Subject: Glue spraying machine for spectacle cases

Hello,

We build machines for the leather-goods and accessory trades. Customers who line spectacle cases still spray the glue by hand, which is slow and uneven and leaves the operator standing in the mist. Please design a floor-standing gantry robot with two work stations that sprays water-based glue. We expect to sell 60 a year.

Each station takes two half shells, 131 by 57 mm inside and 28 mm deep. They are curved to radii of 330 mm lengthways and 75 mm across, with walls up to 1.5 mm. One person loads them from the front, between 750 and 1,000 mm above the floor. All four should be sprayed within ten seconds. The jet must reach either long side without re-setting, and its angle must be adjustable from level to straight down.

The spray head has to cover at least 600 by 300 mm with 80 mm of height, carry 2 kg and return to a place within 0.2 mm. Mist must be drawn away from the operator, and drips caught.

The machine may be 1,350 mm wide, 1,050 mm deep and 1,600 mm high, and may weigh 250 kg. It gets 230 V single phase, 2 kW at most, and shop air at 6 to 8 bar through a 6 mm tube. Glue comes at 4 bar from a pressure tank 320 mm across and 450 mm high, which must stand inside the machine. The emergency stop must be category 1 to IEC 60204-1.

Parts and labour should stay under 6,000 euros a machine. We have a general metalworking shop with printing, wood and coating departments. Our regular suppliers cast, forge, mould, press, extrude and machine to drawing, and stock the usual automation parts.

Regards,
Product manager

# The design

## Ten seconds for four shells

Each crown needs a pass of about 130 mm. At 325 mm/s, four passes take 1.6 s, and eight needle strokes of 0.05 s add 0.4 s. The longest reposition is 324 mm: at 600 mm/s with 0.1 s ramps it takes 0.64 s. Allowing 0.7 s for each of four repositions, 0.9 s for the return and 0.8 s for height moves gives 6.5 s in all.

So X and Y run at 600 mm/s and accelerate at 6 m/s². Z runs at 300 mm/s. A powered swivel turns the jet to face either long side. The tilt changes only with the product, so it is a hand clamp.

## What moves, and what drives it

| Choice | Taken | Alternative | Why the alternative loses |
|---|---|---|---|
| Front-to-back motion | bridge over fixed stations | sliding stations | a plate about 484 wide on rails directly under the spray and drips |
| Bridge drive | one servo, cross shaft to the second side | drive and guide one side only | rail blocks sit 43 apart and the far rail 935 away, so 0.01 mm of play becomes 0.22 mm |
| | | two servos | a second servo and drive, against the cost aim |
| Linear drive | toothed belt | ball screw, 10 mm lead | 600 mm/s needs 3,600 rpm from a 3,000 rpm servo; a longer lead would do it, at a higher cost |
| Y reduction | 3:1 belt stage, motor folded above the module | planetary gearbox in line | it would end 620 from the centreline, through the hood side at 560 |

The module lengths follow from travel. X: 670 travel + 104 carriage + 6 wipers + 95 for buffers, bars and overrun = 875. Y: 350 + 84 + 6 + 40 = 480. Z: 100 + 84 + 16 = 200.

## Four axes from motor to load

Twenty teeth of 5 mm move a belt 100 mm per turn, at a pitch radius of 15.9 mm. Moving masses are estimates and include the load and motor inertia.

| Axis | Needed | Available at rated torque |
|---|---|---|
| Y | 18 kg × 6 m/s² = 108 N | 1.27 N m × 3 × 0.94 / 0.0159 = 225 N |
| X | 10.6 kg × 6 m/s² = 64 N | same servo at 5:1: 370 N |
| Z | 49 N weight + 5 kg × 3 m/s² = 64 N | 0.32 N m at 4:1: 75 N |
| Swivel | 2 kg at 105 mm plus the valve, 0 to 360°/s in 0.1 s: 1.6 N m | 0.32 N m at 10:1: 2.9 N m |

Z could fall when power goes, so its motor has a brake: 0.32 × 4 / 0.0159 = 80 N against 49 N. The X pulley key carries 5.88 N m / 6 mm = 980 N on 12 × 1.5 mm, or 54 MPa, and three times that at peak torque.

Each carriage meets a pair of polyurethane buffers just past its range. On X and Y a pair absorbs ½ × 450 × 4² = 3.6 J. X brings 1.9 J and Y 1.6 J a side.

## Coming back within 0.2 mm

All modules use a size 15 miniature rail in an aluminium extrusion. Y and Z share one 40 mm section. On X that section would sag 0.18 mm under 100 N at mid-span. The 50 mm section with a keel (I about 370,000 mm⁴) sags 100 × 935³ / (48 × 69,000 × 370,000) = 0.07 mm.

The cross shaft is 12 mm thick and 845 long. While the bridge accelerates, half its force puts 0.86 N m into the shaft, and the left side lags by about 0.08 mm. The lag goes at steady speed.

## Keeping the glue in its place

Five 80 mm fans in a wall behind the stations draw the mist off and blow it through a filter mat at the rear. A roof shuts the hood: an open top would add about 0.7 m² to the 0.6 m² of the front, and the air would come in at less than half the speed. It stands 60 above the hood sides, to clear the hoses when the slide is up. Table slots let drips fall into a stainless drawer, which reaches from 70 in front of the cabinet to 388 behind its face. That covers every slot. A welded housing shuts this wet space off from the electrics. Cover strips shield belts and rails, and X and Y carriages have rubber wipers.

The tank bay is 570 wide, 522 high and 388 deep. The electrical plate stands behind it.

## Hoses that roll

Cables and hoses rise inside the right side box and pass through two chains to the head. The Y chain runs from the box top to a 12 mm spacer on the bridge bracket, 80 higher, which sets its bend radius at 40. Hoses lie 4 inside the chain's middle line, so they roll at 36, or 6 diameters, and are rated for 5; without the spacer they would roll at 30, which is exactly 5 diameters and leaves no margin. At the head they hang in loops, with slack for Z and the swivel.

## Sixty a year: pieces and processes

| Pieces | Material | Process and what it asks |
|---|---|---|
| Frame | S235 tube, 40 × 40 × 2.5 and 40 × 20 | sawn and welded; rivet nuts, as the walls are thin |
| Cabinet skins, side boxes, fan wall, hood | DC01, 1.5 and 2 mm | laser and brake, powder coated; clinch nuts for threads |
| Table | S235, 5 mm | laser; thick enough to tap M5 |
| Drip drawer | stainless 304, 1 mm | folded, two cheeks welded on tight |
| Module profiles | 6063-T6 | extruded; rail seat milled after the die |
| End housings, carriages, belt cases, swivel | 6061-T6 | milled; too few for casting tools |
| Brackets, lids, strips | 6061-T6, 5052-H32 | laser-cut flat |
| Shafts, axles | C45; cross shaft stainless | turned |
| Shell nests, 240 a year | PA12 | powder printed hollow, 2.5 walls; no mould |

Servos, gearboxes, rails, belts, pulleys, chains, fans, spray valve and controls are bought.

## Squaring the bridge, reaching the wear parts

1. Weld and coat the cabinet; fit controls, doors, electrical plate and drawer.
2. Add the table with its fixtures, then side boxes and fan wall.
3. Build each module on the bench.
4. Set the left Y module as datum and add the cross shaft; shim and align the right module within 0.1 mm.
5. Lay the bridge on and square it. The couplings clamp the cross shaft by friction, so they close at any angle.
6. Add head, chains, hoses, rear wall, roof and screen.

The drawer pulls out forwards, the electrics open through two rear doors, and the mat comes out from behind.

## Check against the brief

| Target | Verdict |
|---|---|
| 1,350 × 1,050 × 1,600 | met: 1,204 over side screws, 914 over door hinges, 1,440 at the roof |
| 250 kg | 206 kg estimated; to be weighed |
| 600 × 300 × 80 coverage | met as axis travel: 670 × 350 × 100; over the shells less of the height is free, straight down only 32, and the buyer has yet to say whether all 80 is needed there |
| 2 kg | met by all four drives and the Z brake; guides and tilt clamp to be tested |
| Ten seconds | 6.5 s worked out for two rows and one pass a shell; a pass along each long side would make it 6.5 + 4 × 1.2 = 11.3 s, too long. Passes and moves have to be worked out again for the single row, then tested |
| 0.2 mm return | to be tested |
| Either long side | partly met, for the outer sides only, with the jet at 62° or steeper; flatter, the nozzle can't stand 50 mm off the front sides of the front row. The facing sides of the two rows are 62 − 60 = 2 mm apart, out of reach at any angle. Before release, all four shells must stand in one row, further back; its place and the travel along X have to be worked out |
| Level to straight down | met: tilt 0 to 90°; straight down, the nozzle stands at most 32 mm above the shells, so the Z travel must reach 18 higher to spray from 50 mm there too |
| Shells; loading height | met: nests 130 × 56 × 28, standing 840 to 868 above the floor |
| Mist and drips | drips partly met: the drawer catches what falls through the slots, the rest is wiped off the table, so a rimmed tray that drains into the drawer must still be added, to cover it wherever the nozzle goes; mist not met with the front open, and to be tested once it is shut |
| Tank inside | it fits; the 1.5 mm bay floor is to be tested under a full tank |
| 230 V, 2 kW | met: 1,000 W of servos and a 150 W supply |
| Air supply | tube and pressure met: 6 mm inlet, regulated to 5 bar; whether that tube carries enough atomising air has to be worked out from the spray valve's air use |
| Stop category 1 | provided: axes halt, Z brake closes, torque goes after 0.3 s; to be tested |
| 6,000 euros | not costed, and to be priced before release with the guard and the new fans; served by the single Y servo, shared module parts and flat or folded sheet |

The trade-offs:

- The front is open for loading and has no light curtain, so the moving head can crush a hand. No machine may be sold without a clear guard that closes the front while the axes run and stays locked until they stand; the risk assessment must settle its performance level.
- Fan flow is at most 320 m³/h. Over the open front of about 0.6 m² that is only 0.15 m/s. Spray booths usually get about 0.5 m/s. The guard needs an air inlet and a lock that holds until the mist is drawn off; the fans have to be sized for that with the mat in place.
- Only the controller keeps the valve off fixtures and walls. Near the ends of X and at the rear of Y it allows only part of the swivel.

The changes still to come are not in the model yet: it has the shells in more than one row and the present fans and Z travel, and it lacks the rimmed tray and the front guard with its air inlet and lock.

design.py (build123d, millimetres) builds the pieces and their assembly, and ends with product, the parts list, where each made piece names the folder of its shop programs. Its other words: bodies: what moves as one, the first standing still; joins: how the copies of a body hold; joints: a tree, each at 0 in the pose drawn; stops: copies that meet at the end of a range; couples: gears, screws, belts and cables; followers: pushed along until they touch; springs: their two ends; cables: drawn only; order: each copy with the way it comes from, and how far; show: about six seconds of the product at work; slings: cloth or cord fast to two bodies; yearly: how many are made in a year; spec: the ratings, loads, sizes and flows of such a product; drives: what moves each axis; tools: tool points with their payload. Part 1 of 5:

FILE: design.py
"""Two-station gantry glue spraying robot: three belt axes and a swivel carry one spray valve over a slotted table."""

import itertools
import math
from collections import defaultdict, namedtuple

from build123d import *


# Fasteners
PITCH = {3: 0.5, 4: 0.7, 5: 0.8, 6: 1, 8: 1.25, 12: 1.75}
CLEAR = {3: 3.4, 4: 4.5, 5: 5.5, 6: 6.6, 8: 9}
CAP_HEAD = {3: 5.5, 4: 7, 5: 8.5, 6: 10, 8: 13}
FLAT_HEAD, HEAD_SINK, LEAD_IN = 2.24, 0.4, 0.5
CLINCH = {3: (4.2, 6.3, 1.5), 4: (5.4, 7.9, 2), 5: (6.4, 8.7, 2)}  # self-clinching nuts: hole, body and its height
RIVET_NUT, RIVET_HEAD_H = {4: (6, 10, 5), 6: (9, 14, 7.5)}, 1.5  # countersunk rivet nuts: hole, length as set, and thread
FLANGE_NUT = {4: (7, 4.6, 10), 5: (8, 5, 11.8), 8: (13, 8, 17.9)}  # DIN 6923: flats, height and flange
NYLON_NUT = {3: (5.5, 2.4, 4), 4: (7, 3.2, 5)}  # ISO 10511: flats, thread and height

# Cabinet
SKIN_T, BOX_T, CORNER_GAP = 1.5, 2, 0.2
EDGE_BREAK = 0.2  # brushed onto the cut edges that hands meet, where a piece is too large for the tumbler
CABINET_W, CABINET_Z = 900, 50
DEPTH = 650
TUBE, TUBE_WALL, TUBE_R, APRON_TUBE_H, TOP_RAIL_L, TUBE_PLUG = 40, 2.5, 4, 20, 1160, (5, 13)
FEET_Y, FOOT_H, FOOT_NUT_H = (110, 580), 28, 6
BAY_X, BAY_W, BAY_DEPTH, BAY_Z = -20, 570, 390, (111, 633)
GAUGE_X, GAUGE_Z, KNOB_DROP = -384, (554, 366), 77
PANEL_X, ISOLATOR_Z, LAMP_Z, SWITCH_Z, SWITCH_SPREAD = 360, 571, 485, (422, 361, 300), 50
SWITCH_HOLE = 22.3  # IEC 60947-5-1
GAUGE_D, REGULATOR_NECK, ISOLATOR_SCREW = 50, 30, 24
REGULATOR_PORTS = [(-11, -6, -45), (11, -6, -45), (0, 12, -45)]  # in, out and gauge
NAMEPLATE, NAMEPLATE_Z, LEGEND = (168, 100), 131, (48, 14)
DOOR_GAP, DOOR_DEPTH, LOCK_X, LOCK_SPREAD, LOCK_PLAY, KEEPER = 3, 15, 48, 270, 0.8, (45, 5, 70)
HATCH_Y, HATCH_Z, HATCH, HATCH_LAP = 280, 430, (240, 400), 22
HINGE_SPREAD, HINGE_SCREW, HINGE_PIN_Z = 212, (21.5, 15), 4.5
POST_X, RAIL_Y = CABINET_W / 2 - SKIN_T - TUBE / 2, (SKIN_T + TUBE / 2, DEPTH - TUBE / 2)
FLOOR_Z, ROOF_Z = CABINET_Z + TUBE + BOX_T, BAY_Z[1] + 2
VENT_Y, VENT_Z, MAINS_INLET_AT, AIR_INLET_AT = 520, (170, 650), (450, 570, 260), (-450, 580, 340)
EARTH_POINTS, EARTH_BARREL = [(330, 520), (330, 470), (330, 495), (-330, 585), (330, 585)], (20, 0, 2.8)  # in the floor, for inlet, plate, earth blocks and doors, and where a ring terminal takes its wire
AIR_FILTER_AT, AIR_VALVE_AT, HOSE_HOLE, DRAIN_HOLE = (-448.5, 490, 340), (-448.5, 450, 500), (-10, 26), (-385, 490)
DRIP_W, DRIP_H, DRIP_T, DRIP_Z, DRIP_PLAY, DRIP_PULL, DRIP_BACK = 540, 32, 1, 700, 2, (20, 10), BAY_DEPTH - SKIN_T
DRIP_FRONT = -70  # the tray reaches out under the apron, past the front row of slots

# Electrical plate, as x and z
PLATE_Y, PLATE_W, PLATE_TOP, PLATE_FLANGE, PLATE_SLOT, PLATE_SCREW_X, PLATE_FOOT_X = 404, 560, 667, 28, 10, (-270, -120, 230), (-288, 248)
DRIVES_AT, DRIVE_BOX, DRIVE_PLUGS = [(x, 520) for x in (170, 100, 30, -40)], (42, 160, 140), ("mains", "torque off", "signals", "motor")
CONTROLLER_AT, CONTROLLER_BOX, MAINS_FILTER_AT = (-180, 340), (180, 110, 32), (-252, 190)
BOARD_AT, BOARD, BOARD_HOLES, STANDOFF_H, HEADER_H = (0, 340), (110, 70, 1.6), (50, 30), 10, 9
BOARD_INLETS, BOARD_OUTLETS = [(-32, 29), (-12, 29), (15, 29)], [(x, -29) for x in (-33, -11, 11, 33)]  # 24 V, safe 24 V and signals; outputs 1 to 4
DIN_AT, DIN_L, MAINS_FILTER_BOX, LUG_T, PLUG_H, PLATE_EARTH_AT = (10, 190), 460, (50, 70, 30), 4, 12, (200, 320)
Device = namedtuple("Device", "xs width height depth poles tiers")
DIN_DEVICES = {"Circuit breaker": Device([190], 36, 80, 70, 2, 2), "Contactor": Device([143, 96], 45, 76, 84, 5, 2), "Safety relay": Device([46], 45, 99, 110, 6, 4),
               "Terminal blocks": Device([-43], 125, 66, 42, 24, 2), "Earth blocks": Device([-124], 31, 66, 42, 5, 2), "Power supply": Device([-175], 40, 125, 113.5, 4, 2)}

# Table
WIDTH, TABLE_Z, TABLE_T, APRON, APRON_R = 1200, 780, 5, 255, 100
SLOT_COUNT, SLOT_PITCH, SLOT_W, SLOT_ROWS = 13, 41, 7, ((-63, -27), (54, 141), (201, 363))
BEARER_SPREAD, BEARER_SHIFT, BEARER_SCREW_Y, FRONT_SCREW_Y = 375, 8, (180, 355, 530), 13
APRON_BAR_Y, APRON_ARM_X, APRON_SCREW_X, APRON_WING_Y, APRON_WING_L, WING_SCREW_X = -181, 410, 120, -89, 130, 538
FRAME_TOP = TABLE_Z - TABLE_T
RISER_X, RISER_Y = 428, (470, 250, 400)  # holes for motor cables, hoses and signals
REAR_DECK_HOLE = (525, 440)
GROMMETS = {"Grommet 12": (12, 8), "Grommet 20": (20, 15), "Grommet 30": (30, 24), "Grommet 50": (50, 42)}  # hole and bore

# Side boxes, fan wall and hood
WORK_X, WORK_W, DECK_Z = -25, 860, 1035
REAR_Y = 610
FAN_WALL_Y, FAN_KNEE_Z, FAN_BROW_Y, FAN_WALL_GAP = 420, 949, 352, 0.5
FAN_COUNT, FAN_PITCH, FAN_Z, FAN_HOLES, FAN_BORE = 5, 163, 903, 71.5, 76  # 80 mm fan
HOOD_Z, POST_W = 1380, 40
SIDE_WINDOW_Y, SIDE_WINDOW_Z, SIDE_GUSSET = (50, 400), (1046, 1359), 40
REAR_WINDOW_W, REAR_WINDOW_Z, REAR_GUSSET = 1100, (1037, 1350), 52
PANE_T, PANE_LAP, PANE_HOLE, GUARD_T = 3, 22, 6, 1.6
STOP_AT = (484, 0, 928)
SCREEN_X, SCREEN_Z, SCREEN_Y = (414, 600), (1266, 1424), (-95, -50)
SCREEN_BEZEL, SCREEN_GLASS, SCREEN_CUTOUT, BEZEL_T = (162, 128), (106, 80), (140, 112), 7
SCREEN_LAMPS = (-71, -58), (3, 31)  # window of the status lamps, beside the glass
SCREEN_POST, SCREEN_POST_X, SCREEN_BACK_T = (340, 20, 35), 582, 5
FILTER, FILTER_Z, FILTER_WINDOW = (720, 120, 18), 895, (220, 90)
BOX_LIP, BOX_BOLT_X, BOX_BOLT_Y, COVER_SCREW_EDGE, HOOD_SCREW_X = 24, (480, 555), (70, 560), 14, 581
WALL_SCREW_Z, WALL_FOOT, DECK_LIP, DECK_SCREW_Z, LIGHT, LIGHT_Z = (820, 990, 1080, 1320), 30, 50, 1000, (1070, 22), 1364
HOOD_ROOF_FRONT, HOOD_ROOF_H, HOOD_ROOF_SCREW_X, HOOD_ROOF_SCREW_Y = 6, 60, WIDTH / 2 - COVER_SCREW_EDGE, (100, 305, 510)

# Fixtures
STATION_X = (BAY_X - 4 * SLOT_PITCH, BAY_X + 4 * SLOT_PITCH)
STATION_Y, FIXTURE_T, FIXTURE_BASE, FIXTURE_TOP = 72, 8, (124, 140), (156, 118)
LEG_H, LEG_Y, LEG_SCREW_X, FIXTURE_BOLT_Y, NEST_STOP, NEST_STOP_AT = 44, 52, 30, 63, (10, 40, 12), (72.5, 22)
NEST, NEST_Y, NEST_CROWN = (130, 56, 28), 31, (330, 75)
NEST_WALL, NEST_SCREW_X, NEST_INSERT = 2.5, 35, (5, 6, -10, 0)  # heat-set insert

# Belts: pitch, back and land from the pitch line, tooth depth, and half widths at foot and tip; straight flanks
Form = namedtuple("Form", "pitch back land depth foot tip")
HTD5, HTD3 = Form(5, 1.1, 0.57, 1.9, 1.45, 0.8), Form(3, 0.8, 0.38, 1.1, 0.85, 0.45)

# Belt modules: NARROW for Y and Z, WIDE for X
Size = namedtuple("Size", "name width keel cavity channel strip housing carriage load_x load_y wiper_y")
NARROW = Size("Narrow", width=40, keel=0, cavity=34, channel=28, strip=26, housing=(53, 42), carriage=(84, 72), load_x=(22, 36), load_y=31, wiper_y=25)
WIDE = Size("Wide", width=50, keel=15, cavity=42, channel=34, strip=32, housing=(60, 50), carriage=(104, 100), load_x=(46,), load_y=42, wiper_y=32)
Module = namedtuple("Module", "name size length carriage buffer")  # carriage: its distance from the drive pulley
Y, X, Z = Module("Y", NARROW, 480, 235, "Buffer"), Module("X", WIDE, 875, 495, "Tapped buffer"), Module("Z", NARROW, 200, 125, "Short buffer")
Y_RANGE, X_RANGE, Z_RANGE, R_RANGE, TILT_RANGE = [-215, 135], [-355, 315], [-55, 45], [-180, 180], [0, 90]
PROFILE_H, LIP_Z, MOUTH_W, FLUTE_Z = 41, 38, 32, (24, 33)
STRIP_Z, STRIP_LAP, STRIP_SCREW, Y_STRIP_W, Y_STRIP_NECK = (51, 53), 16, (10.5, 6), 33, 23
RETURN_Z, RAIL_Z, SHOULDER_Z, KEEL_Z = (6, 12.5), 18, 21, (-10, 2)
PORT_Y, PORT_Z, SEAT_SCREW_Y, SIDE_HOLE_Z = 11, 17, 8, 9.25
RAIL_W, RAIL_H, RAIL_PITCH, RAIL_SINK, RAIL_SEAT_W = 15, 10, 40, 4.5, 15.2  # size 15 miniature rail
BLOCK_L, BLOCK_W, BLOCK_H, BLOCK_HOLES = 42, 32, 16, (10, 12.5)
SADDLE, BLOCK_SPREAD, BELT_W = (84, 31), 21.5, 15
CARRIAGE_Z, SKIRT_Z, TROUGH_W, TROUGH_Z, WIPER_T, WIPER_SCREW_Z = (42, 54), 29.2, 35, 50, 3, 44
SKIRT_RELIEF = 3  # at the ends of the narrow carriage's skirts: Z's limit sensor trips between the end of the range and the buffers
PULLEY_Z, PULLEY_TEETH, PULLEY_HALF, AXIS_IN, FLANGE_D, FLANGE_T = 25, 20, 9.5, 30, 35, 1
POCKET_W, POCKET_H, POCKET_R, HOUSING_FLOOR, BELT_SLOT_Z, BELT_SLOT = 30, 40, 6.5, 6, 15.3, (21, 7)
TENSION_Y, TENSION_TRAVEL = 18, 3
HOUSING_R, COVER_T, COVER_EDGE, SIDE_SCREW = 2, 3, 4, 12
# A carriage meets a pair of buffers 3 past its range (Z: 2). A pair has 450 N/mm, and takes 3.6 J in 4; at full speed X brings 1.9 J, and Y 1.6 J a side
BUFFER_D, BUFFER_H, SHORT_BUFFER_H, BUFFER_Z, BUFFER_EDGE = 10, 12, 6, 46.2, 5.5
BUFFER_STUD, BUFFER_POST, BUFFER_BARS, BUFFER_BAR_W, BUFFER_BAR_T = 5, 10, (40, 25), 30, 6
Bearing = namedtuple("Bearing", "name bore d width inner")
SHAFT_BEARING, IDLER_BEARING = Bearing("6801", 12, 21, 5, 14.9), Bearing("608", 8, 22, 7, 12.5)
BEARING_SEAT, IDLER_SEAT, TILT_SEAT = 20.99, 21.98, 9.98  # press fits
IDLER_AXLE_D = 7.98  # 8 f7: the inner rings stand still under the belt's pull, so the axle slides through them by hand
IDLER_SPACER_L = 5.2  # one between the inner rings and one outside each, with 0.4 of end play in the pocket
BEARING_LIP, BEARING_LIP_D, END_PLAY = 1, 18, 0.1
BEARING_FACE = POCKET_W / 2 + BEARING_LIP + SHAFT_BEARING.width
SHAFT_D, COLLAR_D, COLLAR_T, SHAFT_TIP = 12, 14.6, 2, 3
STUB_SEAT, STUB_KEY, TAIL_SEAT, TAIL_KEY = 20, 11, 26, 15  # from a bearing's outer face
STUB_END = BEARING_FACE + STUB_SEAT + SHAFT_TIP
CLIP_GROOVE, CLIP_SLOT, CLIP_T, KEY_L, KEY_W, KEY_SINK = 11.5, 1.1, 1, 16, 4, 2.5
KEYWAY_REACH = SHAFT_D / 2 - KEY_SINK + KEY_W + 0.3
SENSOR_W, SENSOR_FLAT, SENSOR_L, SENSOR_PITCH, SENSOR_HOLE = 18, 10, 28, 10.5, 19

# Gantry
FOOT, FOOT_SCREW_X, FOOT_BOLT, Y_FEET = (76, 72, 6), 9, (20, 26), (83, 162, 494)
Y_SENSORS, RAIL_PAD, RAIL_PAD_Y = (Y_FEET[0], Y_FEET[2] - SKIRT_RELIEF), (66, 480, 6), 272
Y_GAUGE = X.length + 2 * AXIS_IN
Y_LEFT, Y_RIGHT, Y_REAR, Y_SEAT_Z = WORK_X - Y_GAUGE / 2, WORK_X + Y_GAUGE / 2, 561, DECK_Z + FOOT[2]
BRIDGE_Y, BRACKET_Z, BRACKET_T, BRACKET_BEAM_X = Y_REAR - Y.carriage, Y_SEAT_Z + CARRIAGE_Z[1], 8, (42, 62)
BEAM_Z, X_SENSOR = BRACKET_Z + BRACKET_T + WIDE.width / 2, 857
HEAD_X, ADAPTER_T, ADAPTER_INNER_Y, ADAPTER_SCREW_Z, MAST_SCREW_Z = Y_LEFT + X.carriage, 10, 22, (BEAM_Z - 18, BEAM_Z + 38), (1250, 1275)
Z_SEAT_Y, Z_TOP, Z_SENSOR = BRIDGE_Y - CARRIAGE_Z[1] - ADAPTER_T, 1328, 42
X_LIMIT, Z_LIMIT = 86, 220  # limit sensors at the ends away from the home sensors
SLIDE_Z, SPACER, SPACER_SINK, Z_PLATE_T, Z_PLATE_HEAD, Z_PLATE_W = Z_TOP - Z.carriage, (12, 44), 8, 8, (84, 96), 50
HOSE_CLIP, CABLE_CLIP, P_CLIP = (13, 45), (11, 20), (1.2, 10, 14)  # bore and height on the Z plate's edge; the strap's thickness, width and reach
Z_PLATE_Y = Z_SEAT_Y - CARRIAGE_Z[1] - SPACER[1]  # its back
SWIVEL_Z, SWIVEL_HALF, SWIVEL_LEDGE, SWIVEL_SCREWS = 970, 22, (-15, -9), (16, (-3, 8))  # heights from the housing's middle
SWIVEL_Y = Z_PLATE_Y + SWIVEL_HALF
HUB_D, HUB_NOSE, FLAG_R, TILT_Z, TILT_PIN, TILT_LOCK_R, VALVE_OUT = 48, (24, 57), 35.5, 934, (10, 45), 49, 72
STOP_RING, STOP_RING_SEAT, STOP_RING_PLAY, STOP_TAB, STOP_PIN_AT = (46, 5), (38, 43), 0.4, (11, 37), 18
SPRING_PIN_D, SPRING_PIN_L, SPRING_PIN_WALL, SPRING_PIN_CHAMFER, SPRING_PIN_SLOT = 4, 16, 0.8, 0.75, 0.48  # ISO 8752
CLAMP_X, CLAMP_H, CLAMP_R, CLAMP_SLIT, CLAMP_SCREW = (-9, 26), 16, 6, 2, (13, 8)
COUPLING_D, COUPLING_L, COUPLING_GAP = 34, 40, 4

# Motors: flange, pilot, half the bolt square, shaft, its length, body length
Servo = namedtuple("Servo", "flange pilot bolt shaft stub length")
X_SERVO, Y_SERVO = Servo(60, 50, 24.75, 14, 30, 122), Servo(60, 50, 24.75, 14, 30, 100)
Z_SERVO, R_SERVO = Servo(40, 30, 16.26, 8, 25, 92), Servo(40, 30, 16.26, 8, 25, 68)
MOTOR_FLANGE_T, MOTOR_PILOT_H, MOTOR_FLAT, SOCKET, SOCKET_IN = 6, 2.5, 0.5, 8, 12
GEAR_HUB_D, GEAR_HUB_L, LARGE_HUB_D, CLIP_RECESS_D = 21, 22, 19, 24
X_GEAR_L, X_GEAR_SCREW, X_RATIO, GEAR_FLANGE_T = 56, 20, 5, 5
R_GEAR_L, R_RATIO, GEAR_PILOT_D, GEAR_PILOT_H = 56, 10, 26, 2
SWIVEL_TOP, HUB_TOP = BEARING_FACE + GEAR_PILOT_H + 0.5, -BEARING_FACE - COLLAR_T
FLAG_H, FLAG_GAP = 6, 1  # the flag screw's head, and the home sensor's gap over it
R_SENSOR_FACE = HUB_TOP + FLAG_H + FLAG_GAP
# Clamp hubs of the motor pulleys: diameter, the screw's size and length, its distance from the axis, and its seat
Hub = namedtuple("Hub", "d m length out seat")
Y_HUB, Z_HUB, HUB_SLIT, HUB_SCREW_Z = Hub(34, 5, 16, 11, 6), Hub(22, 3, 10, 7, 4), 1, 7
# Belt stages: the teeth of both pulleys and the belt, the belt's width, the case's width, its reach past the motor's axis, and its depth
Stage = namedtuple("Stage", "name servo hub form small large teeth belt width reach depth")
Y_STAGE = Stage("Y", Y_SERVO, Y_HUB, HTD5, 16, 48, 65, 15, 88, 35, 32)
Z_STAGE = Stage("Z", Z_SERVO, Z_HUB, HTD3, 15, 60, 75, 10, 67, 28.5, 26)
CASE_FLOOR, CASE_WALL, CASE_R, CASE_EDGE, LID_T, STAGE_BELT_Z, MOTOR_SLIDE = 5, 3, 6, 4.5, 2, 13.5, 1.5

# Cable chains
CHAIN_W, CHAIN_H, CHAIN_WALL, CHAIN_PITCH, CHAIN_TAB, CHAIN_SCREW = 44, 24, 3, 25, (28, 2), (20, 9)
CHAIN_DIVIDER, DIVIDER_T = 11, 1
Y_CHAIN_X, Y_CHAIN_LOOP, Y_CHAIN_ENDS, DECK_HOLE_Y, CROSSING_Y = 504, 162.8, (240, 285), 325, 361  # fixed end, moving end
Y_CHAIN_SPACER = (38, 28, 12)  # under the moving end, for a bend radius of 40
Y_CHAIN_SEAT = BRACKET_Z + BRACKET_T + Y_CHAIN_SPACER[2]
X_CHAIN_Y, X_CHAIN_Z, X_CHAIN_BEND, X_CHAIN_R, X_CHAIN_TURN, X_CHAIN_ENDS = 368, 1336, -165, (150, 92), 55, (25, HEAD_X - CHAIN_SCREW[0])
TRAY_Z = round(X_CHAIN_Z - sum(X_CHAIN_R) + (X_CHAIN_R[0] - X_CHAIN_R[1]) * math.cos(math.radians(X_CHAIN_TURN)) - CHAIN_H / 2, 2)
TRAY_X, TRAY_W, TRAY_SCREWS, TRAY_SCREW_Z = (-420, 330), 64, (-380, -160, 70, 290), 1142
BRIDGE_EARTH_AT = 300, 360, TRAY_Z - BOX_T
MAST_W, MAST_T, MAST_KNEE = 36, 3, (332, 1295)

# Spray valve, along x from under the tilt pin
VALVE_W, VALVE_X, BARREL_D, BARREL_X, NOZZLE_X = 30, (-16, 26), 22, -46, -77
NEEDLE_LIFT, SEAT_X, CYLINDER_D, SPRING_X, VALVE_PLATE_T = 2, -56, 17.5, (21, 38), 5
HOSE_D, ELBOW, AIR_VALVE_H, AIR_VALVE_HOLES, PILOT_VALVE_AT = 6, (14, 7), 22, 17.5, (48, 14)


# ---------------------------------------------------------------- features that many pieces share

UP = (Align.CENTER, Align.CENTER, Align.MIN)
DOWN = (Align.CENTER, Align.CENTER, Align.MAX)
CUT = Mode.SUBTRACT
RIGHT, LEFT, BACK, FRONT, ABOVE, BELOW = (1, 0, 0), (-1, 0, 0), (0, 1, 0), (0, -1, 0), (0, 0, 1), (0, 0, -1)


def at(point, z=ABOVE, x=None):
    """A place at point whose z axis looks along z."""
    return Plane(point, x_dir=x or (BACK if z[0] else RIGHT), z_dir=z).location


def both(value, middle=0):
    return middle - value, middle + value


def grid(xs, ys, zs):
    """All points that these coordinates give; each is one number or several."""
    return list(itertools.product(*[v if isinstance(v, (tuple, list)) else [v] for v in (xs, ys, zs)]))


def row(count, pitch, middle=0):
    return [middle + (k - (count - 1) / 2) * pitch for k in range(count)]


def block(xs, ys, zs, mode=Mode.ADD):
    with Locations((sum(xs) / 2, sum(ys) / 2, sum(zs) / 2)):
        Box(abs(xs[1] - xs[0]), abs(ys[1] - ys[0]), abs(zs[1] - zs[0]), mode=mode)


def disc(d, z0, z1, mode=Mode.ADD):
    with Locations((0, 0, (z0 + z1) / 2)):
        Cylinder(d / 2, abs(z1 - z0), mode=mode)


def bosses(points, face, d, height):
    with Locations(*[at(p, face) for p in points]):
        Cylinder(d / 2, height, align=UP)


def drilled(points, face, d, depth):
    """Holes from points on a face that looks along face."""
    with Locations(*[at(p, face) for p in points]):
        Cylinder(d / 2, depth, align=DOWN, mode=CUT)


def tapped(points, face, m, depth, blind=False):
    drilled(points, face, m, depth)
    if blind:
        drilled(points, face, m - PITCH[m], depth + 2 * PITCH[m])


def clinch_holes(points, face, m, depth):
    drilled(points, face, CLINCH[m][0], depth)


def counterbored(points, face, m, depth):
    drilled(points, face, CLEAR[m], depth)
    drilled(points, face, CAP_HEAD[m] + 1, m + HEAD_SINK)


def coned(points, face, d, small):
    """A 90 degree cone from diameter d down to small: a countersink or a lead-in."""
    with Locations(*[at(p, face) for p in points]):
        Cone(small / 2, d / 2, (d - small) / 2, align=DOWN, mode=CUT)


def countersunk(points, face, m, depth):
    drilled(points, face, CLEAR[m], depth)
    coned(points, face, FLAT_HEAD * m, CLEAR[m])


def seat(points, face, d, depth):
    """A bore that fits, with its lead-in."""
    drilled(points, face, d, depth)
    coned(points, face, d + 2 * LEAD_IN, d)


def half_section(*points):
    """The section of a round piece, as (radius, z)."""
    with BuildSketch(Plane.XZ) as section:
        Polygon(*points, align=None)
    return section.sketch


def bent(plane, points, t):
    """The section of a folded sheet: one face runs through points, the metal lies to its left, and inside radii are t."""
    points = [Vector(p) for p in points]
    ways = [(b - a).normalized() for a, b in zip(points, points[1:])]
    lefts = [Vector(-w.Y, w.X) for w in ways]
    others = [p + (a + b) * (t / (1 + a.dot(b))) for p, a, b in zip(points, lefts[:1] + lefts, lefts + lefts[-1:])]
    with BuildSketch(plane) as section:
        Polygon(*[(p.X, p.Y) for p in points + others[::-1]], align=None)
        for p, q, a, b in zip(points[1:], others[1:], ways, ways[1:]):
            outer, inner = (p, q) if a.cross(b).Z > 0 else (q, p)
            fillet(section.vertices().sort_by_distance(inner)[0], t)
            fillet(section.vertices().sort_by_distance(outer)[0], 2 * t)
    return section.sketch


def pan(length, width, depth, t, lip=0):
    """A folded tray on z = 0, open upward. The two end walls lap the long ones, and may have a return lip."""
    x, y = length / 2, width / 2
    ends = [(-x, depth), (-x, 0), (x, 0), (x, depth)]
    with BuildPart() as tray:
        extrude(bent(Plane.XZ, [(lip - x, depth), *ends, (x - lip, depth)] if lip else ends, t), y - 2 * t, both=True)
        extrude(bent(Plane.YZ, [(-y, depth), (-y, 0), (y, 0), (y, depth)], t), x - 2 * t, both=True)
        for s in (-1, 1):
            block((s * x, s * (x - t)), both(y), (2 * t, depth - 2 * t * bool(lip)))
            block(both(x - t - CORNER_GAP), (s * y, s * (y - t)), (2 * t, depth))
    return tray.part


def break_edges(sheet, t, size):
    """Breaks the outline and the cut-outs of a sheet on both sides, but for round holes, corner reliefs and closed corner seams. Size 0 leaves it as the laser cuts it."""
    if size:
        cuts = [face for face in sheet.faces() if face.area < t / 2 * sum(edge.length for edge in face.edges())]
        seams = [face for face in cuts if sheet.part.is_inside(face.center() + face.normal_at() * 2 * CORNER_GAP)]
        rims = [edge for face in cuts for edge in face.edges() if not edge.is_closed and edge.length > 4 * t]
        chamfer([edge for edge in rims if all(seam.distance_to(edge.center()) > t for seam in seams)], size)


# ---------------------------------------------------------------- standard parts

def make_screw(kind, m, length):
    r, tip = m / 2, 0.1 * m
    head, top = {
        "cap": ([(r, 0), (CAP_HEAD[m] / 2, 0), (CAP_HEAD[m] / 2, m - tip), (CAP_HEAD[m] / 2 - tip, m)], m),
        "button": ([(r, 0), (0.95 * m, 0), (0.95 * m, tip), (0.75 * m, 0.35 * m), (0.4 * m, 0.55 * m)], 0.55 * m),
        "countersunk": ([(r, r - FLAT_HEAD * r), (FLAT_HEAD * r, 0)], 0),
        "set": ([(r, 0)], 0),
    }[kind]
    with BuildPart() as screw:
        revolve(half_section((0, -length), (r - tip, -length), (r, tip - length), *head, (0, top)), Axis.Z)
        with BuildSketch(Plane.XY.offset(top)):
            RegularPolygon({"cap": 0.4, "set": 0.25}.get(kind, 0.31) * m, 6, major_radius=False)
        extrude(amount=-0.45 * m, mode=CUT)
    return screw.part


def make_nut(m, flats, height):
    with BuildPart() as nut:
        with BuildSketch():
            RegularPolygon(flats / 2, 6, major_radius=False)
            Circle(m / 2, mode=CUT)
        extrude(amount=height)
    return nut.part


def make_flange_nut(m):
    flats, height, flange = FLANGE_NUT[m]
    with BuildPart() as nut:
        add(make_nut(m, flats, height))
        add(make_ring(m, flange, 1))
    return nut.part


def make_nylon_insert_nut(m, flange_t=0):
    flats, thread, height = NYLON_NUT[m]
    with BuildPart() as nut:
        add(make_nut(m, flats, flange_t + thread))
        add(make_ring(m, flats - 0.4, flange_t + height))
        if flange_t:
            add(make_ring(m, FLANGE_NUT[m][2], flange_t))
    return nut.part


def make_clinch_nut(m):
    hole, body, height = CLINCH[m]
    with BuildPart() as nut:
        disc(body, 0, height)
        disc(hole, -0.9, 0)
        disc(m, -1, height, CUT)
    return nut.part


def make_clinch_stud(m, length):
    with BuildPart() as stud:
        disc(m, 0, length)
        chamfer(stud.edges().sort_by(Axis.Z)[-1], 0.1 * m)
    return stud.part


def make_rivet_nut(m):
    hole, length, thread = RIVET_NUT[m]
    with BuildPart() as nut:  # without the collar that folds behind the wall
        disc(hole, -length, 0)
        Cone(hole / 2, hole / 2 + RIVET_HEAD_H, RIVET_HEAD_H, align=DOWN)
        disc(m, -length, 0, CUT)
        disc(1.2 * m, thread - length, 0, CUT)
    return nut.part


def make_buffer_post():
    with BuildPart() as post:
        disc(BUFFER_D, 0, BUFFER_POST)
        disc(3, -BUFFER_STUD, 0)
        tapped([(0, 0, BUFFER_POST)], ABOVE, 3, BUFFER_STUD + 1)
    return post.part


def make_ring(bore, d, height):
    with BuildPart() as ring:
        disc(d, 0, height)
        disc(bore, 0, height, CUT)
    return ring.part


def make_inner_ring(bearing):
    return make_ring(bearing.bore, bearing.inner, bearing.width)


def make_outer_ring(bearing):
    return make_ring(bearing.inner + 0.5, bearing.d, bearing.width)


def make_dowel(d, length):
    with BuildPart() as dowel:
        disc(d, 0, length)
        chamfer(dowel.edges().filter_by(GeomType.CIRCLE), LEAD_IN)
    return dowel.part


def make_circlip():
    with BuildPart() as clip:
        with BuildSketch():
            with Locations((0.4, 0)):
                Circle(CLIP_GROOVE / 2 + 1.6)
            Circle(CLIP_GROOVE / 2, mode=CUT)
            with Locations((-SHAFT_D / 2, 0)):
                Rectangle(4, 1.5, mode=CUT)
        extrude(amount=CLIP_T)
    return clip.part


def make_key():
    with BuildPart() as key:
        with BuildSketch():
            SlotOverall(KEY_L, KEY_W)
        extrude(amount=KEY_W)
    return key.part


def make_buffer(height, tip_thread=0):
    with BuildPart() as buffer:
        disc(BUFFER_D, 0, height)
        fillet(buffer.edges().sort_by(Axis.Z)[-1], 1)
        disc(3, -BUFFER_STUD, 0)
        if tip_thread:
            tapped([(0, 0, height)], ABOVE, 3, tip_thread)
    return buffer.part


def make_spring_pin_pin():
    with BuildPart() as pin:
        with Locations((0, 0, -SPRING_PIN_L / 2)):
            Cylinder(SPRING_PIN_D / 2, SPRING_PIN_L)
            chamfer(pin.edges().filter_by(GeomType.CIRCLE), SPRING_PIN_CHAMFER, 0.5 * SPRING_PIN_WALL)
            Cylinder(SPRING_PIN_D / 2 - SPRING_PIN_WALL, SPRING_PIN_L, mode=Mode.SUBTRACT)
        with Locations((0, -SPRING_PIN_D / 2, -SPRING_PIN_L / 2)):
            Box(SPRING_PIN_SLOT, SPRING_PIN_D, SPRING_PIN_L, mode=Mode.SUBTRACT)
    return pin.part


def make_p_clip(bore):
    """Its screw stands on z = 0; its loop lies toward +x, round y."""
    t, width, reach = P_CLIP
    eye = [(reach, -width / 2, bore / 2 + t)]
    with BuildPart() as clip:
        bosses(eye, BACK, bore + 2 * t, width)
        block((-width / 2, reach), both(width / 2), (0, 2 * t))
        drilled(eye, FRONT, bore, width)
        drilled([(0, 0, 0)], BELOW, CLEAR[4], 2 * t)
    return clip.part


def hub_keyway(z0, z1):
    """DIN 6885 keyway in a hub on a drive shaft."""
    block((0, KEYWAY_REACH), both(KEY_W / 2), (z0, z1), CUT)


def flatted_bore(servo, z0, z1):
    """A bore that fits a motor's shaft and its flat."""
    with BuildSketch(Plane.XY.offset(z0)) as bore:
        Circle(servo.shaft / 2)
        with Locations((servo.shaft - MOTOR_FLAT, 0)):
            Rectangle(servo.shaft, servo.shaft, mode=CUT)
    extrude(bore.sketch, z1 - z0, mode=CUT)


def pitch_radius(form, teeth):
    return form.pitch * teeth / (2 * math.pi)


def toothed_wheel(form, teeth):
    root = pitch_radius(form, teeth) - form.land
    with BuildSketch() as wheel:
        Circle(root - 0.02)
        with PolarLocations(root, teeth, 180 / teeth):
            Polygon((0.2, form.foot + 0.25), (-form.depth - 0.2, form.tip + 0.1), (-form.depth - 0.2, -form.tip - 0.1), (0.2, -form.foot - 0.25), align=None, mode=CUT)
    return wheel.sketch


def belt_loop(form, teeth1, teeth2, centres):
    """A toothed belt round a wheel at the origin and another at x = centres; a land lies at the far left."""
    r1, r2 = pitch_radius(form, teeth1), pitch_radius(form, teeth2)
    lean = math.asin((r1 - r2) / centres)
    wrap, run = r1 * (math.pi / 2 + lean), centres * math.cos(lean)
    half = wrap + run + r2 * (math.pi / 2 - lean)

    def point(s, out):
        if s <= wrap:
            return -(r1 + out) * math.cos(s / r1), (r1 + out) * math.sin(s / r1)
        if s <= wrap + run:
            return (r1 + out) * math.sin(lean) + (s - wrap) * math.cos(lean), (r1 + out) * math.cos(lean) - (s - wrap) * math.sin(lean)
        return centres + (r2 + out) * math.cos((half - s) / r2), (r2 + out) * math.sin((half - s) / r2)

    tooth = [(-form.foot, 0), (-form.tip, form.depth), (form.tip, form.depth), (form.foot, 0)]
    spots = [((k + 0.5) * form.pitch + u, -form.land - deep) for k in range(math.ceil(half / form.pitch)) for u, deep in tooth]
    upper = [point(s, out) for s, out in spots if s < half]
    a, b = point(wrap, form.back), point(wrap + run, form.back)
    with BuildSketch() as loop:
        with BuildLine():
            Line(a, b)
            ThreePointArc(b, point(half, form.back), (b[0], -b[1]))
            Line((b[0], -b[1]), (a[0], -a[1]))
            ThreePointArc((a[0], -a[1]), point(0, form.back), a)
        make_face()
        add(Face(Wire.make_polygon([(x, -y) for x, y in upper] + upper[::-1])), mode=CUT)
    return loop.sketch


# ---------------------------------------------------------------- belt modules
# A module runs along x from its drive pulley's axis; y is across it and z rises from its seat.

def profile_section(size, stock=0):
    """stock: what the die leaves on the rail's seat, to be milled away."""
    with BuildSketch(Plane.YZ) as section:
        with Locations((0, (PROFILE_H - size.keel) / 2)):
            RectangleRounded(size.width, PROFILE_H + size.keel, 1.5)
        for width, low, high in ((size.cavity, SHOULDER_Z, LIP_Z), (size.channel, *RETURN_Z), *[(size.cavity, *KEEL_Z)] * bool(size.keel)):
            with Locations((0, (low + high) / 2)):
                RectangleRounded(width, high - low, 0.8, mode=CUT)
        for width, low in ((MOUTH_W, SHOULDER_Z + 1), (RAIL_SEAT_W - 2 * stock, RAIL_Z + stock)):
            with Locations((0, low)):
                Rectangle(width, PROFILE_H, align=(Align.CENTER, Align.MIN), mode=CUT)
        with Locations(*itertools.product(both(size.width / 2 + 0.5), FLUTE_Z)):
            Circle(1.5, mode=CUT)
    return section.sketch


def rail_holes(module):
    return row(int((module.length - 14) // RAIL_PITCH) + 1, RAIL_PITCH, AXIS_IN + module.length / 2)


def sensor_holes(module, x, side=1):
    return grid(both(SENSOR_PITCH / 2, x), side * module.size.width / 2, SIDE_HOLE_Z)


def profile(module):
    with BuildPart() as bar:
        extrude(Pos(AXIS_IN, 0, 0) * profile_section(module.size), module.length)
        tapped(grid(rail_holes(module), 0, RAIL_Z), ABOVE, 3, RAIL_Z - RETURN_Z[1])
        for x, face in ((AXIS_IN, LEFT), (AXIS_IN + module.length, RIGHT)):
            tapped(grid(x, both(PORT_Y), PORT_Z), face, 4, 12, blind=True)
    return bar.part


def make_y_profile():
    with BuildPart() as bar:
        add(profile(Y))
        for x in Y_FEET:
            tapped(grid(both(FOOT_SCREW_X, x), both(SEAT_SCREW_Y), 0), BELOW, 4, RETURN_Z[0])
        for x in Y_SENSORS:
            tapped(sensor_holes(Y, x), BACK, 3, side_wall(NARROW))
    return bar.part


def make_x_profile():
    with BuildPart() as bar:
        add(profile(X))
        tapped(grid([x - Y_LEFT for x in TRAY_SCREWS], TRAY_SCREW_Z - BEAM_Z, -WIDE.keel), BELOW, 4, WIDE.keel + KEEL_Z[0])
        tapped(grid([x for b in BRACKET_BEAM_X for x in (b, Y_GAUGE - b)], -WIDE.width / 2, SIDE_HOLE_Z), FRONT, 4, side_wall(WIDE))
        tapped(sensor_holes(X, X_SENSOR), BACK, 3, side_wall(WIDE))
        tapped(sensor_holes(X, X_LIMIT, -1), FRONT, 3, side_wall(WIDE))
    return bar.part


def make_z_profile():
    with BuildPart() as bar:
        add(profile(Z))
        tapped(grid([Z_TOP - z for z in (*ADAPTER_SCREW_Z, *MAST_SCREW_Z)], both(SEAT_SCREW_Y), 0), BELOW, 4, RETURN_Z[0])
        tapped(sensor_holes(Z, Z_SENSOR) + sensor_holes(Z, Z_LIMIT), BACK, 3, side_wall(NARROW))
    return bar.part


def side_wall(size):
    return (size.width - size.channel) / 2


def rail_section(play):
    w, waist, h = RAIL_W / 2 + play, RAIL_W / 2 - 1.2 + play, RAIL_H + play
    side = [(w, 0), (w, 4.5), (waist, 5.8), (waist, 6.8), (w, 8), (w, h)]
    with BuildSketch(Plane.YZ) as section:
        Polygon(*side, *[(-y, z) for y, z in side[::-1]], align=None)
    return section.sketch


def make_rail(module):
    with BuildPart() as rail:
        extrude(Pos(AXIS_IN + 1, 0, 0) * rail_section(0), module.length - 2)
        drilled(grid(rail_holes(module), 0, RAIL_H), ABOVE, 3.5, RAIL_H)
        drilled(grid(rail_holes(module), 0, RAIL_H), ABOVE, 6, RAIL_SINK)
    return rail.part


def make_rail_block():
    with BuildPart() as runner:
        block(both(13.4), both(BLOCK_W / 2), (4, BLOCK_H))
        block(both(BLOCK_L / 2), both(BLOCK_W / 2 - 0.5), (4, BLOCK_H - 0.6))
        extrude(rail_section(0.05), BLOCK_L, both=True, mode=CUT)
        tapped(grid(both(BLOCK_HOLES[0]), both(BLOCK_HOLES[1]), BLOCK_H), ABOVE, 3, 4.5)
    return runner.part


def saddle_holes(z):
    return grid([x for b in both(BLOCK_SPREAD) for x in both(BLOCK_HOLES[0], b)], both(BLOCK_HOLES[1]), z)


def make_saddle():
    """Ties both rail blocks together. The belt's ends butt in its grooves, eight teeth each."""
    low, land = RAIL_Z + BLOCK_H, CARRIAGE_Z[0] - HTD5.back - HTD5.land
    with BuildPart() as piece:
        block(both(SADDLE[0] / 2), both(SADDLE[1] / 2), (low, CARRIAGE_Z[0]))
        block(both(SADDLE[0]), both(BELT_W / 2 + 0.25), (land, CARRIAGE_Z[0]), CUT)
        with BuildSketch(Plane.XY.offset(land - HTD5.depth - 0.1)):
            with GridLocations(HTD5.pitch, 0, 16, 1):
                SlotOverall(BELT_W + 3.6, 2 * HTD5.foot + 0.2, rotation=90)
        extrude(amount=CARRIAGE_Z[0], mode=CUT)
        drilled(saddle_holes(CARRIAGE_Z[0]), ABOVE, CLEAR[3], CARRIAGE_Z[0] - low)
    return piece.part


def carriage(size):
    """Straddles the profile, and clamps the belt's ends on the saddle."""
    length, width = size.carriage
    with BuildPart() as piece:
        block(both(length / 2), both(width / 2), (SKIRT_Z, CARRIAGE_Z[1]))
        block(both(length), both(size.width / 2 + 1), (SKIRT_Z, CARRIAGE_Z[0]), CUT)
        block(both(length), both(TROUGH_W / 2), (TROUGH_Z, CARRIAGE_Z[1]), CUT)
        counterbored(saddle_holes(TROUGH_Z), ABOVE, 3, TROUGH_Z - CARRIAGE_Z[0])
        tapped(grid([v for x in size.load_x for v in both(x)], both(size.load_y), CARRIAGE_Z[1]), ABOVE, 5, 12, blind=True)
        for x, face in zip(both(length / 2), (LEFT, RIGHT)):
            tapped(grid(x, both(size.wiper_y), WIPER_SCREW_Z), face, 3, 6, blind=True)
    return piece.part


def make_narrow_carriage():
    length, width = NARROW.carriage
    with BuildPart() as piece:
        add(carriage(NARROW))
        for x in both(length / 2):
            block(both(SKIRT_RELIEF, x), both(width), both(SKIRT_RELIEF, SKIRT_Z), CUT)
    return piece.part


def make_wide_carriage():
    with BuildPart() as piece:
        add(carriage(WIDE))
        tapped(grid(both(WIDE.load_x[0]), both(ADAPTER_INNER_Y), CARRIAGE_Z[1]), ABOVE, 5, CARRIAGE_Z[1] - CARRIAGE_Z[0])
    return piece.part


def wiper(size, strip):
    """Rubs on the profile's top and sides, and on the cover strip's underside and edges."""
    with BuildPart() as piece:
        block(both(size.carriage[1] / 2), (SKIRT_Z, CARRIAGE_Z[1] - 0.5), (0, WIPER_T))
        fillet(piece.edges().filter_by(Axis.Z), 2)
        for width, heights in ((size.width, (0, PROFILE_H)), (BELT_W, (0, CARRIAGE_Z[0])), (strip, (STRIP_Z[0], CARRIAGE_Z[1]))):
            block(both(width / 2), heights, (0, WIPER_T), CUT)
        drilled(grid(both(size.wiper_y), WIPER_SCREW_Z, WIPER_T), ABOVE, CLEAR[3], WIPER_T)
    return piece.part


def make_narrow_wiper():
    return wiper(NARROW, Y_STRIP_W)


def make_wide_wiper():
    return wiper(WIDE, WIDE.strip)


def cover_holes(size):
    """Across and up, from the pulley's axis."""
    return list(itertools.product(both(size.housing[1] / 2 - COVER_EDGE), both(PULLEY_Z - COVER_EDGE)))


def buffer_seats(size, out=0):
    """On an end housing's face, or out from it."""
    return grid(AXIS_IN + out, both(size.housing[1] / 2 - BUFFER_EDGE), BUFFER_Z - PULLEY_Z)


def buffer_bar(length):
    """Its head sits on a pair of X buffers, and its stem reaches under the cover strip to where the carriage must stop"""
    half = WIDE.housing[1] / 2
    with BuildPart() as bar:
        block((0, BUFFER_BAR_T), both(half), both(BUFFER_BAR_T / 2))
        block((0, length), both(BUFFER_BAR_W / 2), both(BUFFER_BAR_T / 2))
        fillet(bar.edges().filter_by(Axis.Z), 1)
        drilled(grid(0, both(half - BUFFER_EDGE), 0), LEFT, CLEAR[3], BUFFER_BAR_T)
    return bar.part


def make_left_buffer_bar():
    return buffer_bar(BUFFER_BARS[0])


def make_right_buffer_bar():
    return buffer_bar(BUFFER_BARS[1])


def end_housing(size):
    """The pulley's axis is y; the profile lies toward +x, and the pocket opens toward -x."""
    length, width = size.housing
    end = AXIS_IN - length
    with BuildPart() as piece:
        block((end, AXIS_IN), both(width / 2), (-PULLEY_Z - size.keel, STRIP_Z[0] - PULLEY_Z))
        fillet(piece.edges().filter_by(Axis.X), HOUSING_R)
        with BuildSketch(Plane.YZ.offset(end)):
            RectangleRounded(POCKET_W, POCKET_H, POCKET_R)
        extrude(amount=length - HOUSING_FLOOR, mode=CUT)
        with BuildSketch(Plane.YZ.offset(AXIS_IN)):
            with Locations(*[(0, z) for z in both(BELT_SLOT_Z)]):
                SlotOverall(*BELT_SLOT)
        extrude(amount=-HOUSING_FLOOR, mode=CUT)
        drilled(grid(AXIS_IN, both(PORT_Y), PORT_Z - PULLEY_Z), RIGHT, CLEAR[4], HOUSING_FLOOR)
        tapped([(end, y, z) for y, z in cover_holes(size)], LEFT, 3, 6, blind=True)
        tapped(buffer_seats(size), RIGHT, 3, BUFFER_STUD + 1, blind=True)
        tapped(grid(AXIS_IN - STRIP_SCREW[0], both(STRIP_SCREW[1]), STRIP_Z[0] - PULLEY_Z), ABOVE, 3, STRIP_Z[0] - PULLEY_Z - POCKET_H / 2)
    return piece.part


def drive_housing(size):
    half = size.housing[1] / 2
    with BuildPart() as piece:
        add(end_housing(size))
        drilled([(0, half, 0)], BACK, BEARING_LIP_D, 2 * half)
        for s, face in ((1, BACK), (-1, FRONT)):
            seat([(0, s * BEARING_FACE, 0)], face, BEARING_SEAT, SHAFT_BEARING.width)
        tapped(grid(both(SIDE_SCREW), -half, both(SIDE_SCREW)), FRONT, 4, half - POCKET_W / 2)
    return piece.part


def make_narrow_drive_housing():
    half = NARROW.housing[1] / 2
    with BuildPart() as piece:
        add(drive_housing(NARROW))
        tapped(grid(both(SIDE_SCREW), half, both(SIDE_SCREW)), BACK, 4, half - POCKET_W / 2)
    return piece.part


def make_wide_drive_housing():
    half = WIDE.housing[1] / 2
    with BuildPart() as piece:
        add(drive_housing(WIDE))
        for y, face in zip(both(half), (FRONT, BACK)):
            drilled([(0, y, 0)], face, GEAR_PILOT_D, half - BEARING_FACE)
        tapped(grid(both(X_GEAR_SCREW), half, both(X_GEAR_SCREW)), BACK, 4, 6, blind=True)
    return piece.part


def idler_housing(size):
    with BuildPart() as piece:
        add(end_housing(size))
        with BuildSketch(Plane.XZ):
            SlotCenterToCenter(2 * TENSION_TRAVEL, IDLER_BEARING.bore + 0.1)
        extrude(amount=size.housing[1], both=True, mode=CUT)
        drilled(grid(AXIS_IN - size.housing[0], both(TENSION_Y), 0), LEFT, CLEAR[3], size.housing[0] - AXIS_IN)
    return piece.part


def make_narrow_idler_housing():
    return idler_housing(NARROW)


def make_wide_idler_housing():
    half = WIDE.housing[1] / 2
    with BuildPart() as piece:
        add(idler_housing(WIDE))
        tapped(grid(both(SIDE_SCREW), half, both(SIDE_SCREW)), BACK, 4, half - POCKET_W / 2)
    return piece.part


def end_cover(size, tension):
    with BuildPart() as piece:
        block(both(size.housing[1] / 2), (-PULLEY_Z - size.keel, STRIP_Z[0] - PULLEY_Z), (0, COVER_T))
        fillet(piece.edges().filter_by(Axis.Z), HOUSING_R)
        drilled([(*p, COVER_T) for p in cover_holes(size)] + grid(both(TENSION_Y), 0, COVER_T) * tension, ABOVE, CLEAR[3], COVER_T)
    return piece.part


def make_narrow_drive_cover():
    return end_cover(NARROW, False)


def make_wide_drive_cover():
    return end_cover(WIDE, False)


def make_narrow_idler_cover():
    return end_cover(NARROW, True)


def make_wide_idler_cover():
    return end_cover(WIDE, True)


def make_idler_axle():
    with BuildPart() as axle:
        disc(IDLER_AXLE_D, *both(NARROW.housing[1] / 2))
        chamfer(axle.edges().filter_by(GeomType.CIRCLE), 0.3)
        tapped(grid(IDLER_AXLE_D / 2, 0, both(TENSION_Y)), RIGHT, 3, IDLER_AXLE_D)
    return axle.part


def drive_shaft(tail, pulley=True):
    """A collar bears on one bearing and a circlip on the other. The keyed stub lies beyond the circlip, the tail beyond the collar."""
    face = BEARING_FACE
    with BuildPart() as shaft:
        disc(SHAFT_D, -face - (TAIL_SEAT + SHAFT_TIP if tail else 1), face + STUB_SEAT + SHAFT_TIP)
        chamfer(shaft.edges().filter_by(GeomType.CIRCLE), LEAD_IN)
        disc(COLLAR_D, -face - COLLAR_T, -face)
        for z in [face, face + STUB_SEAT] + [-face - TAIL_SEAT - CLIP_SLOT] * tail:  # DIN 471 grooves
            revolve(half_section((CLIP_GROOVE / 2, z), (SHAFT_D, z), (SHAFT_D, z + CLIP_SLOT), (CLIP_GROOVE / 2, z + CLIP_SLOT)), Axis.Z, mode=CUT)
        with BuildSketch(Plane.YZ.offset(SHAFT_D / 2 - KEY_SINK)):  # DIN 6885 keyways
            with Locations(*[(0, z) for z in [face + STUB_KEY] + [0] * pulley + [-face - TAIL_KEY] * tail]):
                SlotOverall(KEY_L, KEY_W, rotation=90)
        extrude(amount=KEY_W, mode=CUT)
    return shaft.part


def make_drive_shaft():
    return drive_shaft(False)


def make_through_shaft():
    return drive_shaft(True)


def module_pulley():
    with BuildPart() as pulley:
        extrude(toothed_wheel(HTD5, PULLEY_TEETH), PULLEY_HALF, both=True)
        for s in (-1, 1):
            disc(FLANGE_D, s * PULLEY_HALF, s * (PULLEY_HALF - FLANGE_T))
    return pulley.part


def make_drive_pulley():
    with BuildPart() as pulley:
        add(module_pulley())
        for z, face in zip(both(PULLEY_HALF), (BELOW, ABOVE)):
            seat([(0, 0, z)], face, SHAFT_D, PULLEY_HALF)
        hub_keyway(*both(BELT_W))
    return pulley.part


def make_idler_pulley():
    with BuildPart() as pulley:
        add(module_pulley())
        disc(IDLER_BEARING.d - 2, *both(BELT_W), CUT)
        for s in (-1, 1):
            disc(IDLER_SEAT, s * BELT_W, s * IDLER_SPACER_L / 2, CUT)
    return pulley.part


def make_module_belt(module):
    with BuildPart() as belt:  # an open length whose ends butt in the saddle, drawn as one loop
        extrude(belt_loop(HTD5, PULLEY_TEETH, PULLEY_TEETH, module.length + 2 * AXIS_IN), BELT_W, dir=ABOVE)
    return belt.part


def strip_holes(module, z):
    return grid(both(module.length / 2 + STRIP_SCREW[0], AXIS_IN + module.length / 2), both(STRIP_SCREW[1]), z)


def cover_strip(module):
    """Shields belt and rail from the spray and from drips; the carriage passes under it."""
    with BuildPart() as strip:
        block((AXIS_IN - STRIP_LAP, AXIS_IN + module.length + STRIP_LAP), both(module.size.strip / 2), STRIP_Z)
        fillet(strip.edges().filter_by(Axis.Z), 2)
        drilled(strip_holes(module, STRIP_Z[1]), ABOVE, CLEAR[3], STRIP_Z[1])
    return strip.part


def make_y_cover_strip(edge_break=EDGE_BREAK):
    """The Y modules open upward, so between the buffers this strip is wider than the mouth."""
    with BuildPart() as strip:
        add(cover_strip(Y))
        block((AXIS_IN + Y_STRIP_NECK, AXIS_IN + Y.length - Y_STRIP_NECK + BUFFER_POST), both(Y_STRIP_W / 2), STRIP_Z)
        break_edges(strip, STRIP_Z[1] - STRIP_Z[0], edge_break)
    return strip.part


def make_x_cover_strip(edge_break=EDGE_BREAK):
    with BuildPart() as strip:
        add(cover_strip(X))
        break_edges(strip, STRIP_Z[1] - STRIP_Z[0], edge_break)
    return strip.part


def make_z_cover_strip():
    return cover_strip(Z)


def make_pulley_spacer():
    return make_ring(SHAFT_D + 0.1, COLLAR_D, POCKET_W / 2 + BEARING_LIP - PULLEY_HALF - END_PLAY)


def make_idler_spacer():
    return make_ring(IDLER_BEARING.bore + 0.1, IDLER_BEARING.inner - 0.2, IDLER_SPACER_L)

# ---------------------------------------------------------------- motors and gearing

def bolt_square(half, z, x=0):
    return grid(both(half, x), both(half), z)


def make_servo_stator(servo):
    """The flange's face lies on z = 0, and the body rises from it; its plug lies toward +x."""
    half = servo.flange / 2
    with BuildPart() as stator:
        block(both(half), both(half), (0, servo.length))
        chamfer(stator.edges().filter_by(Axis.Z), 1.5)
        drilled(bolt_square(servo.bolt + 0.8, servo.length), ABOVE, half / 2 + 1, servo.length - MOTOR_FLANGE_T)
        drilled(bolt_square(servo.bolt, MOTOR_FLANGE_T), ABOVE, CLEAR[4], MOTOR_FLANGE_T)
        with BuildSketch(*[Plane.XY.offset(round(part * servo.length)) for part in (0.14, 0.76, 0.87)]):  # seams of the end shields and the encoder's cap
            Rectangle(2 * half, 2 * half)
            Rectangle(2 * half - 1, 2 * half - 1, mode=CUT)
        extrude(amount=0.8, mode=CUT)
        disc(servo.pilot, -MOTOR_PILOT_H, 0)
        block((half - 1, half + SOCKET), both(SOCKET), both(SOCKET, servo.length - SOCKET_IN))  # keyed angle plug for power and encoder cable
        disc(servo.shaft + 0.2, -MOTOR_PILOT_H, 0.85 * servo.length, CUT)
        disc(half + 0.8, 0.16 * servo.length, 0.7 * servo.length, CUT)
    return stator.part


def make_servo_rotor(servo):
    with BuildPart() as rotor:
        disc(servo.shaft, -servo.stub, 0.84 * servo.length)
        disc(servo.flange / 2, 0.17 * servo.length, 0.69 * servo.length)
        block((servo.shaft / 2 - MOTOR_FLAT, servo.shaft), both(servo.shaft), (-servo.stub, -MOTOR_PILOT_H), CUT)
    return rotor.part


def gearbox_bores(length, servo):
    disc(GEAR_PILOT_D - 0.04, -GEAR_PILOT_H, 0)
    disc(GEAR_HUB_D + 0.2, -GEAR_PILOT_H, length, CUT)
    disc(GEAR_HUB_D + 4.2, GEAR_HUB_L - 2.05, GEAR_HUB_L + 3.05, CUT)
    disc(servo.pilot + 0.04, length - MOTOR_PILOT_H - 0.5, length, CUT)


def make_x_gearbox():
    with BuildPart() as case:
        block(both(WIDE.width / 2), both(WIDE.width / 2), (0, X_GEAR_L))
        block(both(X_SERVO.flange / 2), both(X_SERVO.flange / 2), (X_GEAR_L - 2 * GEAR_FLANGE_T, X_GEAR_L))
        chamfer(case.edges().filter_by(Axis.Z), 1.5)
        drilled(bolt_square(X_GEAR_SCREW + 2, X_GEAR_L - 2 * GEAR_FLANGE_T), ABOVE, 14, X_GEAR_L - 3 * GEAR_FLANGE_T)
        drilled(bolt_square(X_GEAR_SCREW, X_GEAR_L), ABOVE, CAP_HEAD[4] + 0.4, 2 * GEAR_FLANGE_T)
        drilled(bolt_square(X_GEAR_SCREW, GEAR_FLANGE_T), ABOVE, CLEAR[4], GEAR_FLANGE_T)
        tapped(bolt_square(X_SERVO.bolt, X_GEAR_L), ABOVE, 4, 2 * GEAR_FLANGE_T)
        gearbox_bores(X_GEAR_L, X_SERVO)
    return case.part


def make_r_gearbox():
    with BuildPart() as case:
        block(both(R_SERVO.flange / 2), both(R_SERVO.flange / 2), (0, R_GEAR_L))
        chamfer(case.edges().filter_by(Axis.Z), 1.5)
        drilled(bolt_square(R_SERVO.bolt, R_GEAR_L), ABOVE, CLEAR[4], R_GEAR_L)
        gearbox_bores(R_GEAR_L, R_SERVO)
    return case.part


def make_gearbox_output():
    with BuildPart() as carrier:
        disc(GEAR_HUB_D, 0, GEAR_HUB_L + 3)
        disc(GEAR_HUB_D + 4, GEAR_HUB_L - 2, GEAR_HUB_L + 3)
        disc(SHAFT_D, 0, GEAR_HUB_L, CUT)
        hub_keyway(0, GEAR_HUB_L)
    return carrier.part


def make_gearbox_input(length, servo):
    with BuildPart() as sun:
        disc(GEAR_HUB_D, GEAR_HUB_L + 3.5, length - MOTOR_PILOT_H - 1)
        flatted_bore(servo, length - servo.stub - 0.5, length)
    return sun.part


def centres(stage):
    """The distance between the pulleys at which the stage's belt is taut."""
    large, small = pitch_radius(stage.form, stage.large), pitch_radius(stage.form, stage.small)
    lean = 0
    for _ in range(30):
        run = stage.teeth * stage.form.pitch / 2 - math.pi / 2 * (large + small) - lean * (large - small)
        lean = math.atan2(large - small, run)
    return round(run / math.cos(lean), 2)


def case_outline(stage, inset=0, radius=CASE_R):
    length = stage.width / 2 + centres(stage) + stage.reach
    with BuildSketch() as outline:
        with Locations((length / 2 - stage.width / 2, 0)):
            RectangleRounded(length - 2 * inset, stage.width - 2 * inset, radius)
    return outline.sketch


def lid_holes(stage, z):
    return grid((CASE_EDGE - stage.width / 2, centres(stage) + stage.reach - CASE_EDGE), both(stage.width / 2 - CASE_EDGE), z)


def belt_case(stage):
    """The motor slides in its slots to tension the belt."""
    with BuildPart() as case:
        extrude(case_outline(stage), stage.depth)
        extrude(Pos(0, 0, CASE_FLOOR) * case_outline(stage, CASE_WALL, 14), stage.depth, mode=CUT)
        with BuildSketch():
            Circle(LARGE_HUB_D / 2 + 1)
            with Locations((centres(stage), 0)):
                SlotCenterToCenter(2 * MOTOR_SLIDE, stage.servo.pilot + 0.2)
            with Locations(*bolt_square(stage.servo.bolt, 0, centres(stage))):
                SlotCenterToCenter(2 * MOTOR_SLIDE, CLEAR[4])
        extrude(amount=CASE_FLOOR, mode=CUT)
        countersunk(bolt_square(SIDE_SCREW, CASE_FLOOR), ABOVE, 4, CASE_FLOOR)
        tapped(lid_holes(stage, stage.depth), ABOVE, 3, 7, blind=True)
    return case.part


def make_y_belt_case():
    return belt_case(Y_STAGE)


def make_z_belt_case():
    return belt_case(Z_STAGE)


def case_lid(stage):
    with BuildPart() as lid:
        extrude(case_outline(stage), LID_T)
        drilled(lid_holes(stage, LID_T), ABOVE, CLEAR[3], LID_T)
    return lid.part


def make_y_case_lid():
    return case_lid(Y_STAGE)


def make_z_case_lid():
    return case_lid(Z_STAGE)


def hub_screw(hub):
    return -hub.out, hub.seat, HUB_SCREW_Z


def make_motor_pulley(stage):
    """Its bore fits the shaft's flat, and a screw draws its slit hub shut on the shaft."""
    low, high, hub = STAGE_BELT_Z - 1.5, STAGE_BELT_Z + stage.belt + 1.5, stage.hub
    x, y, z = hub_screw(hub)
    with BuildPart() as pulley:
        disc(hub.d, MOTOR_PILOT_H + 0.5, low)
        block((-hub.d, 0), both(HUB_SLIT / 2), (0, low), CUT)
        block((-hub.d, 0), both(hub.d), (low - HUB_SLIT, low), CUT)
        block((-hub.d, x + CAP_HEAD[hub.m] / 2 + 0.5), (y, hub.d), (0, low), CUT)
        tapped([(x, y, z)], BACK, hub.m, hub.d)
        drilled([(x, y, z)], BACK, CLEAR[hub.m], y)
        extrude(Pos(0, 0, low) * Rot(0, 0, 180 / stage.small) * toothed_wheel(stage.form, stage.small), high - low)
        for level in (low, high - FLANGE_T):
            disc(2 * pitch_radius(stage.form, stage.small) + 3, level, level + FLANGE_T)
        flatted_bore(stage.servo, 0, high)
    return pulley.part


def make_large_pulley(stage, low, high):
    with BuildPart() as pulley:
        extrude(Pos(0, 0, STAGE_BELT_Z - 1) * toothed_wheel(stage.form, stage.large), stage.belt + 2)
        disc(LARGE_HUB_D, low, high)
        disc(CLIP_RECESS_D, high, stage.depth, CUT)
        disc(SHAFT_D, low, high, CUT)
        hub_keyway(low, high)
    return pulley.part


def make_stage_belt(stage):
    with BuildPart() as belt:
        extrude(belt_loop(stage.form, stage.large, stage.small, centres(stage)), stage.belt, dir=ABOVE)
    return belt.part
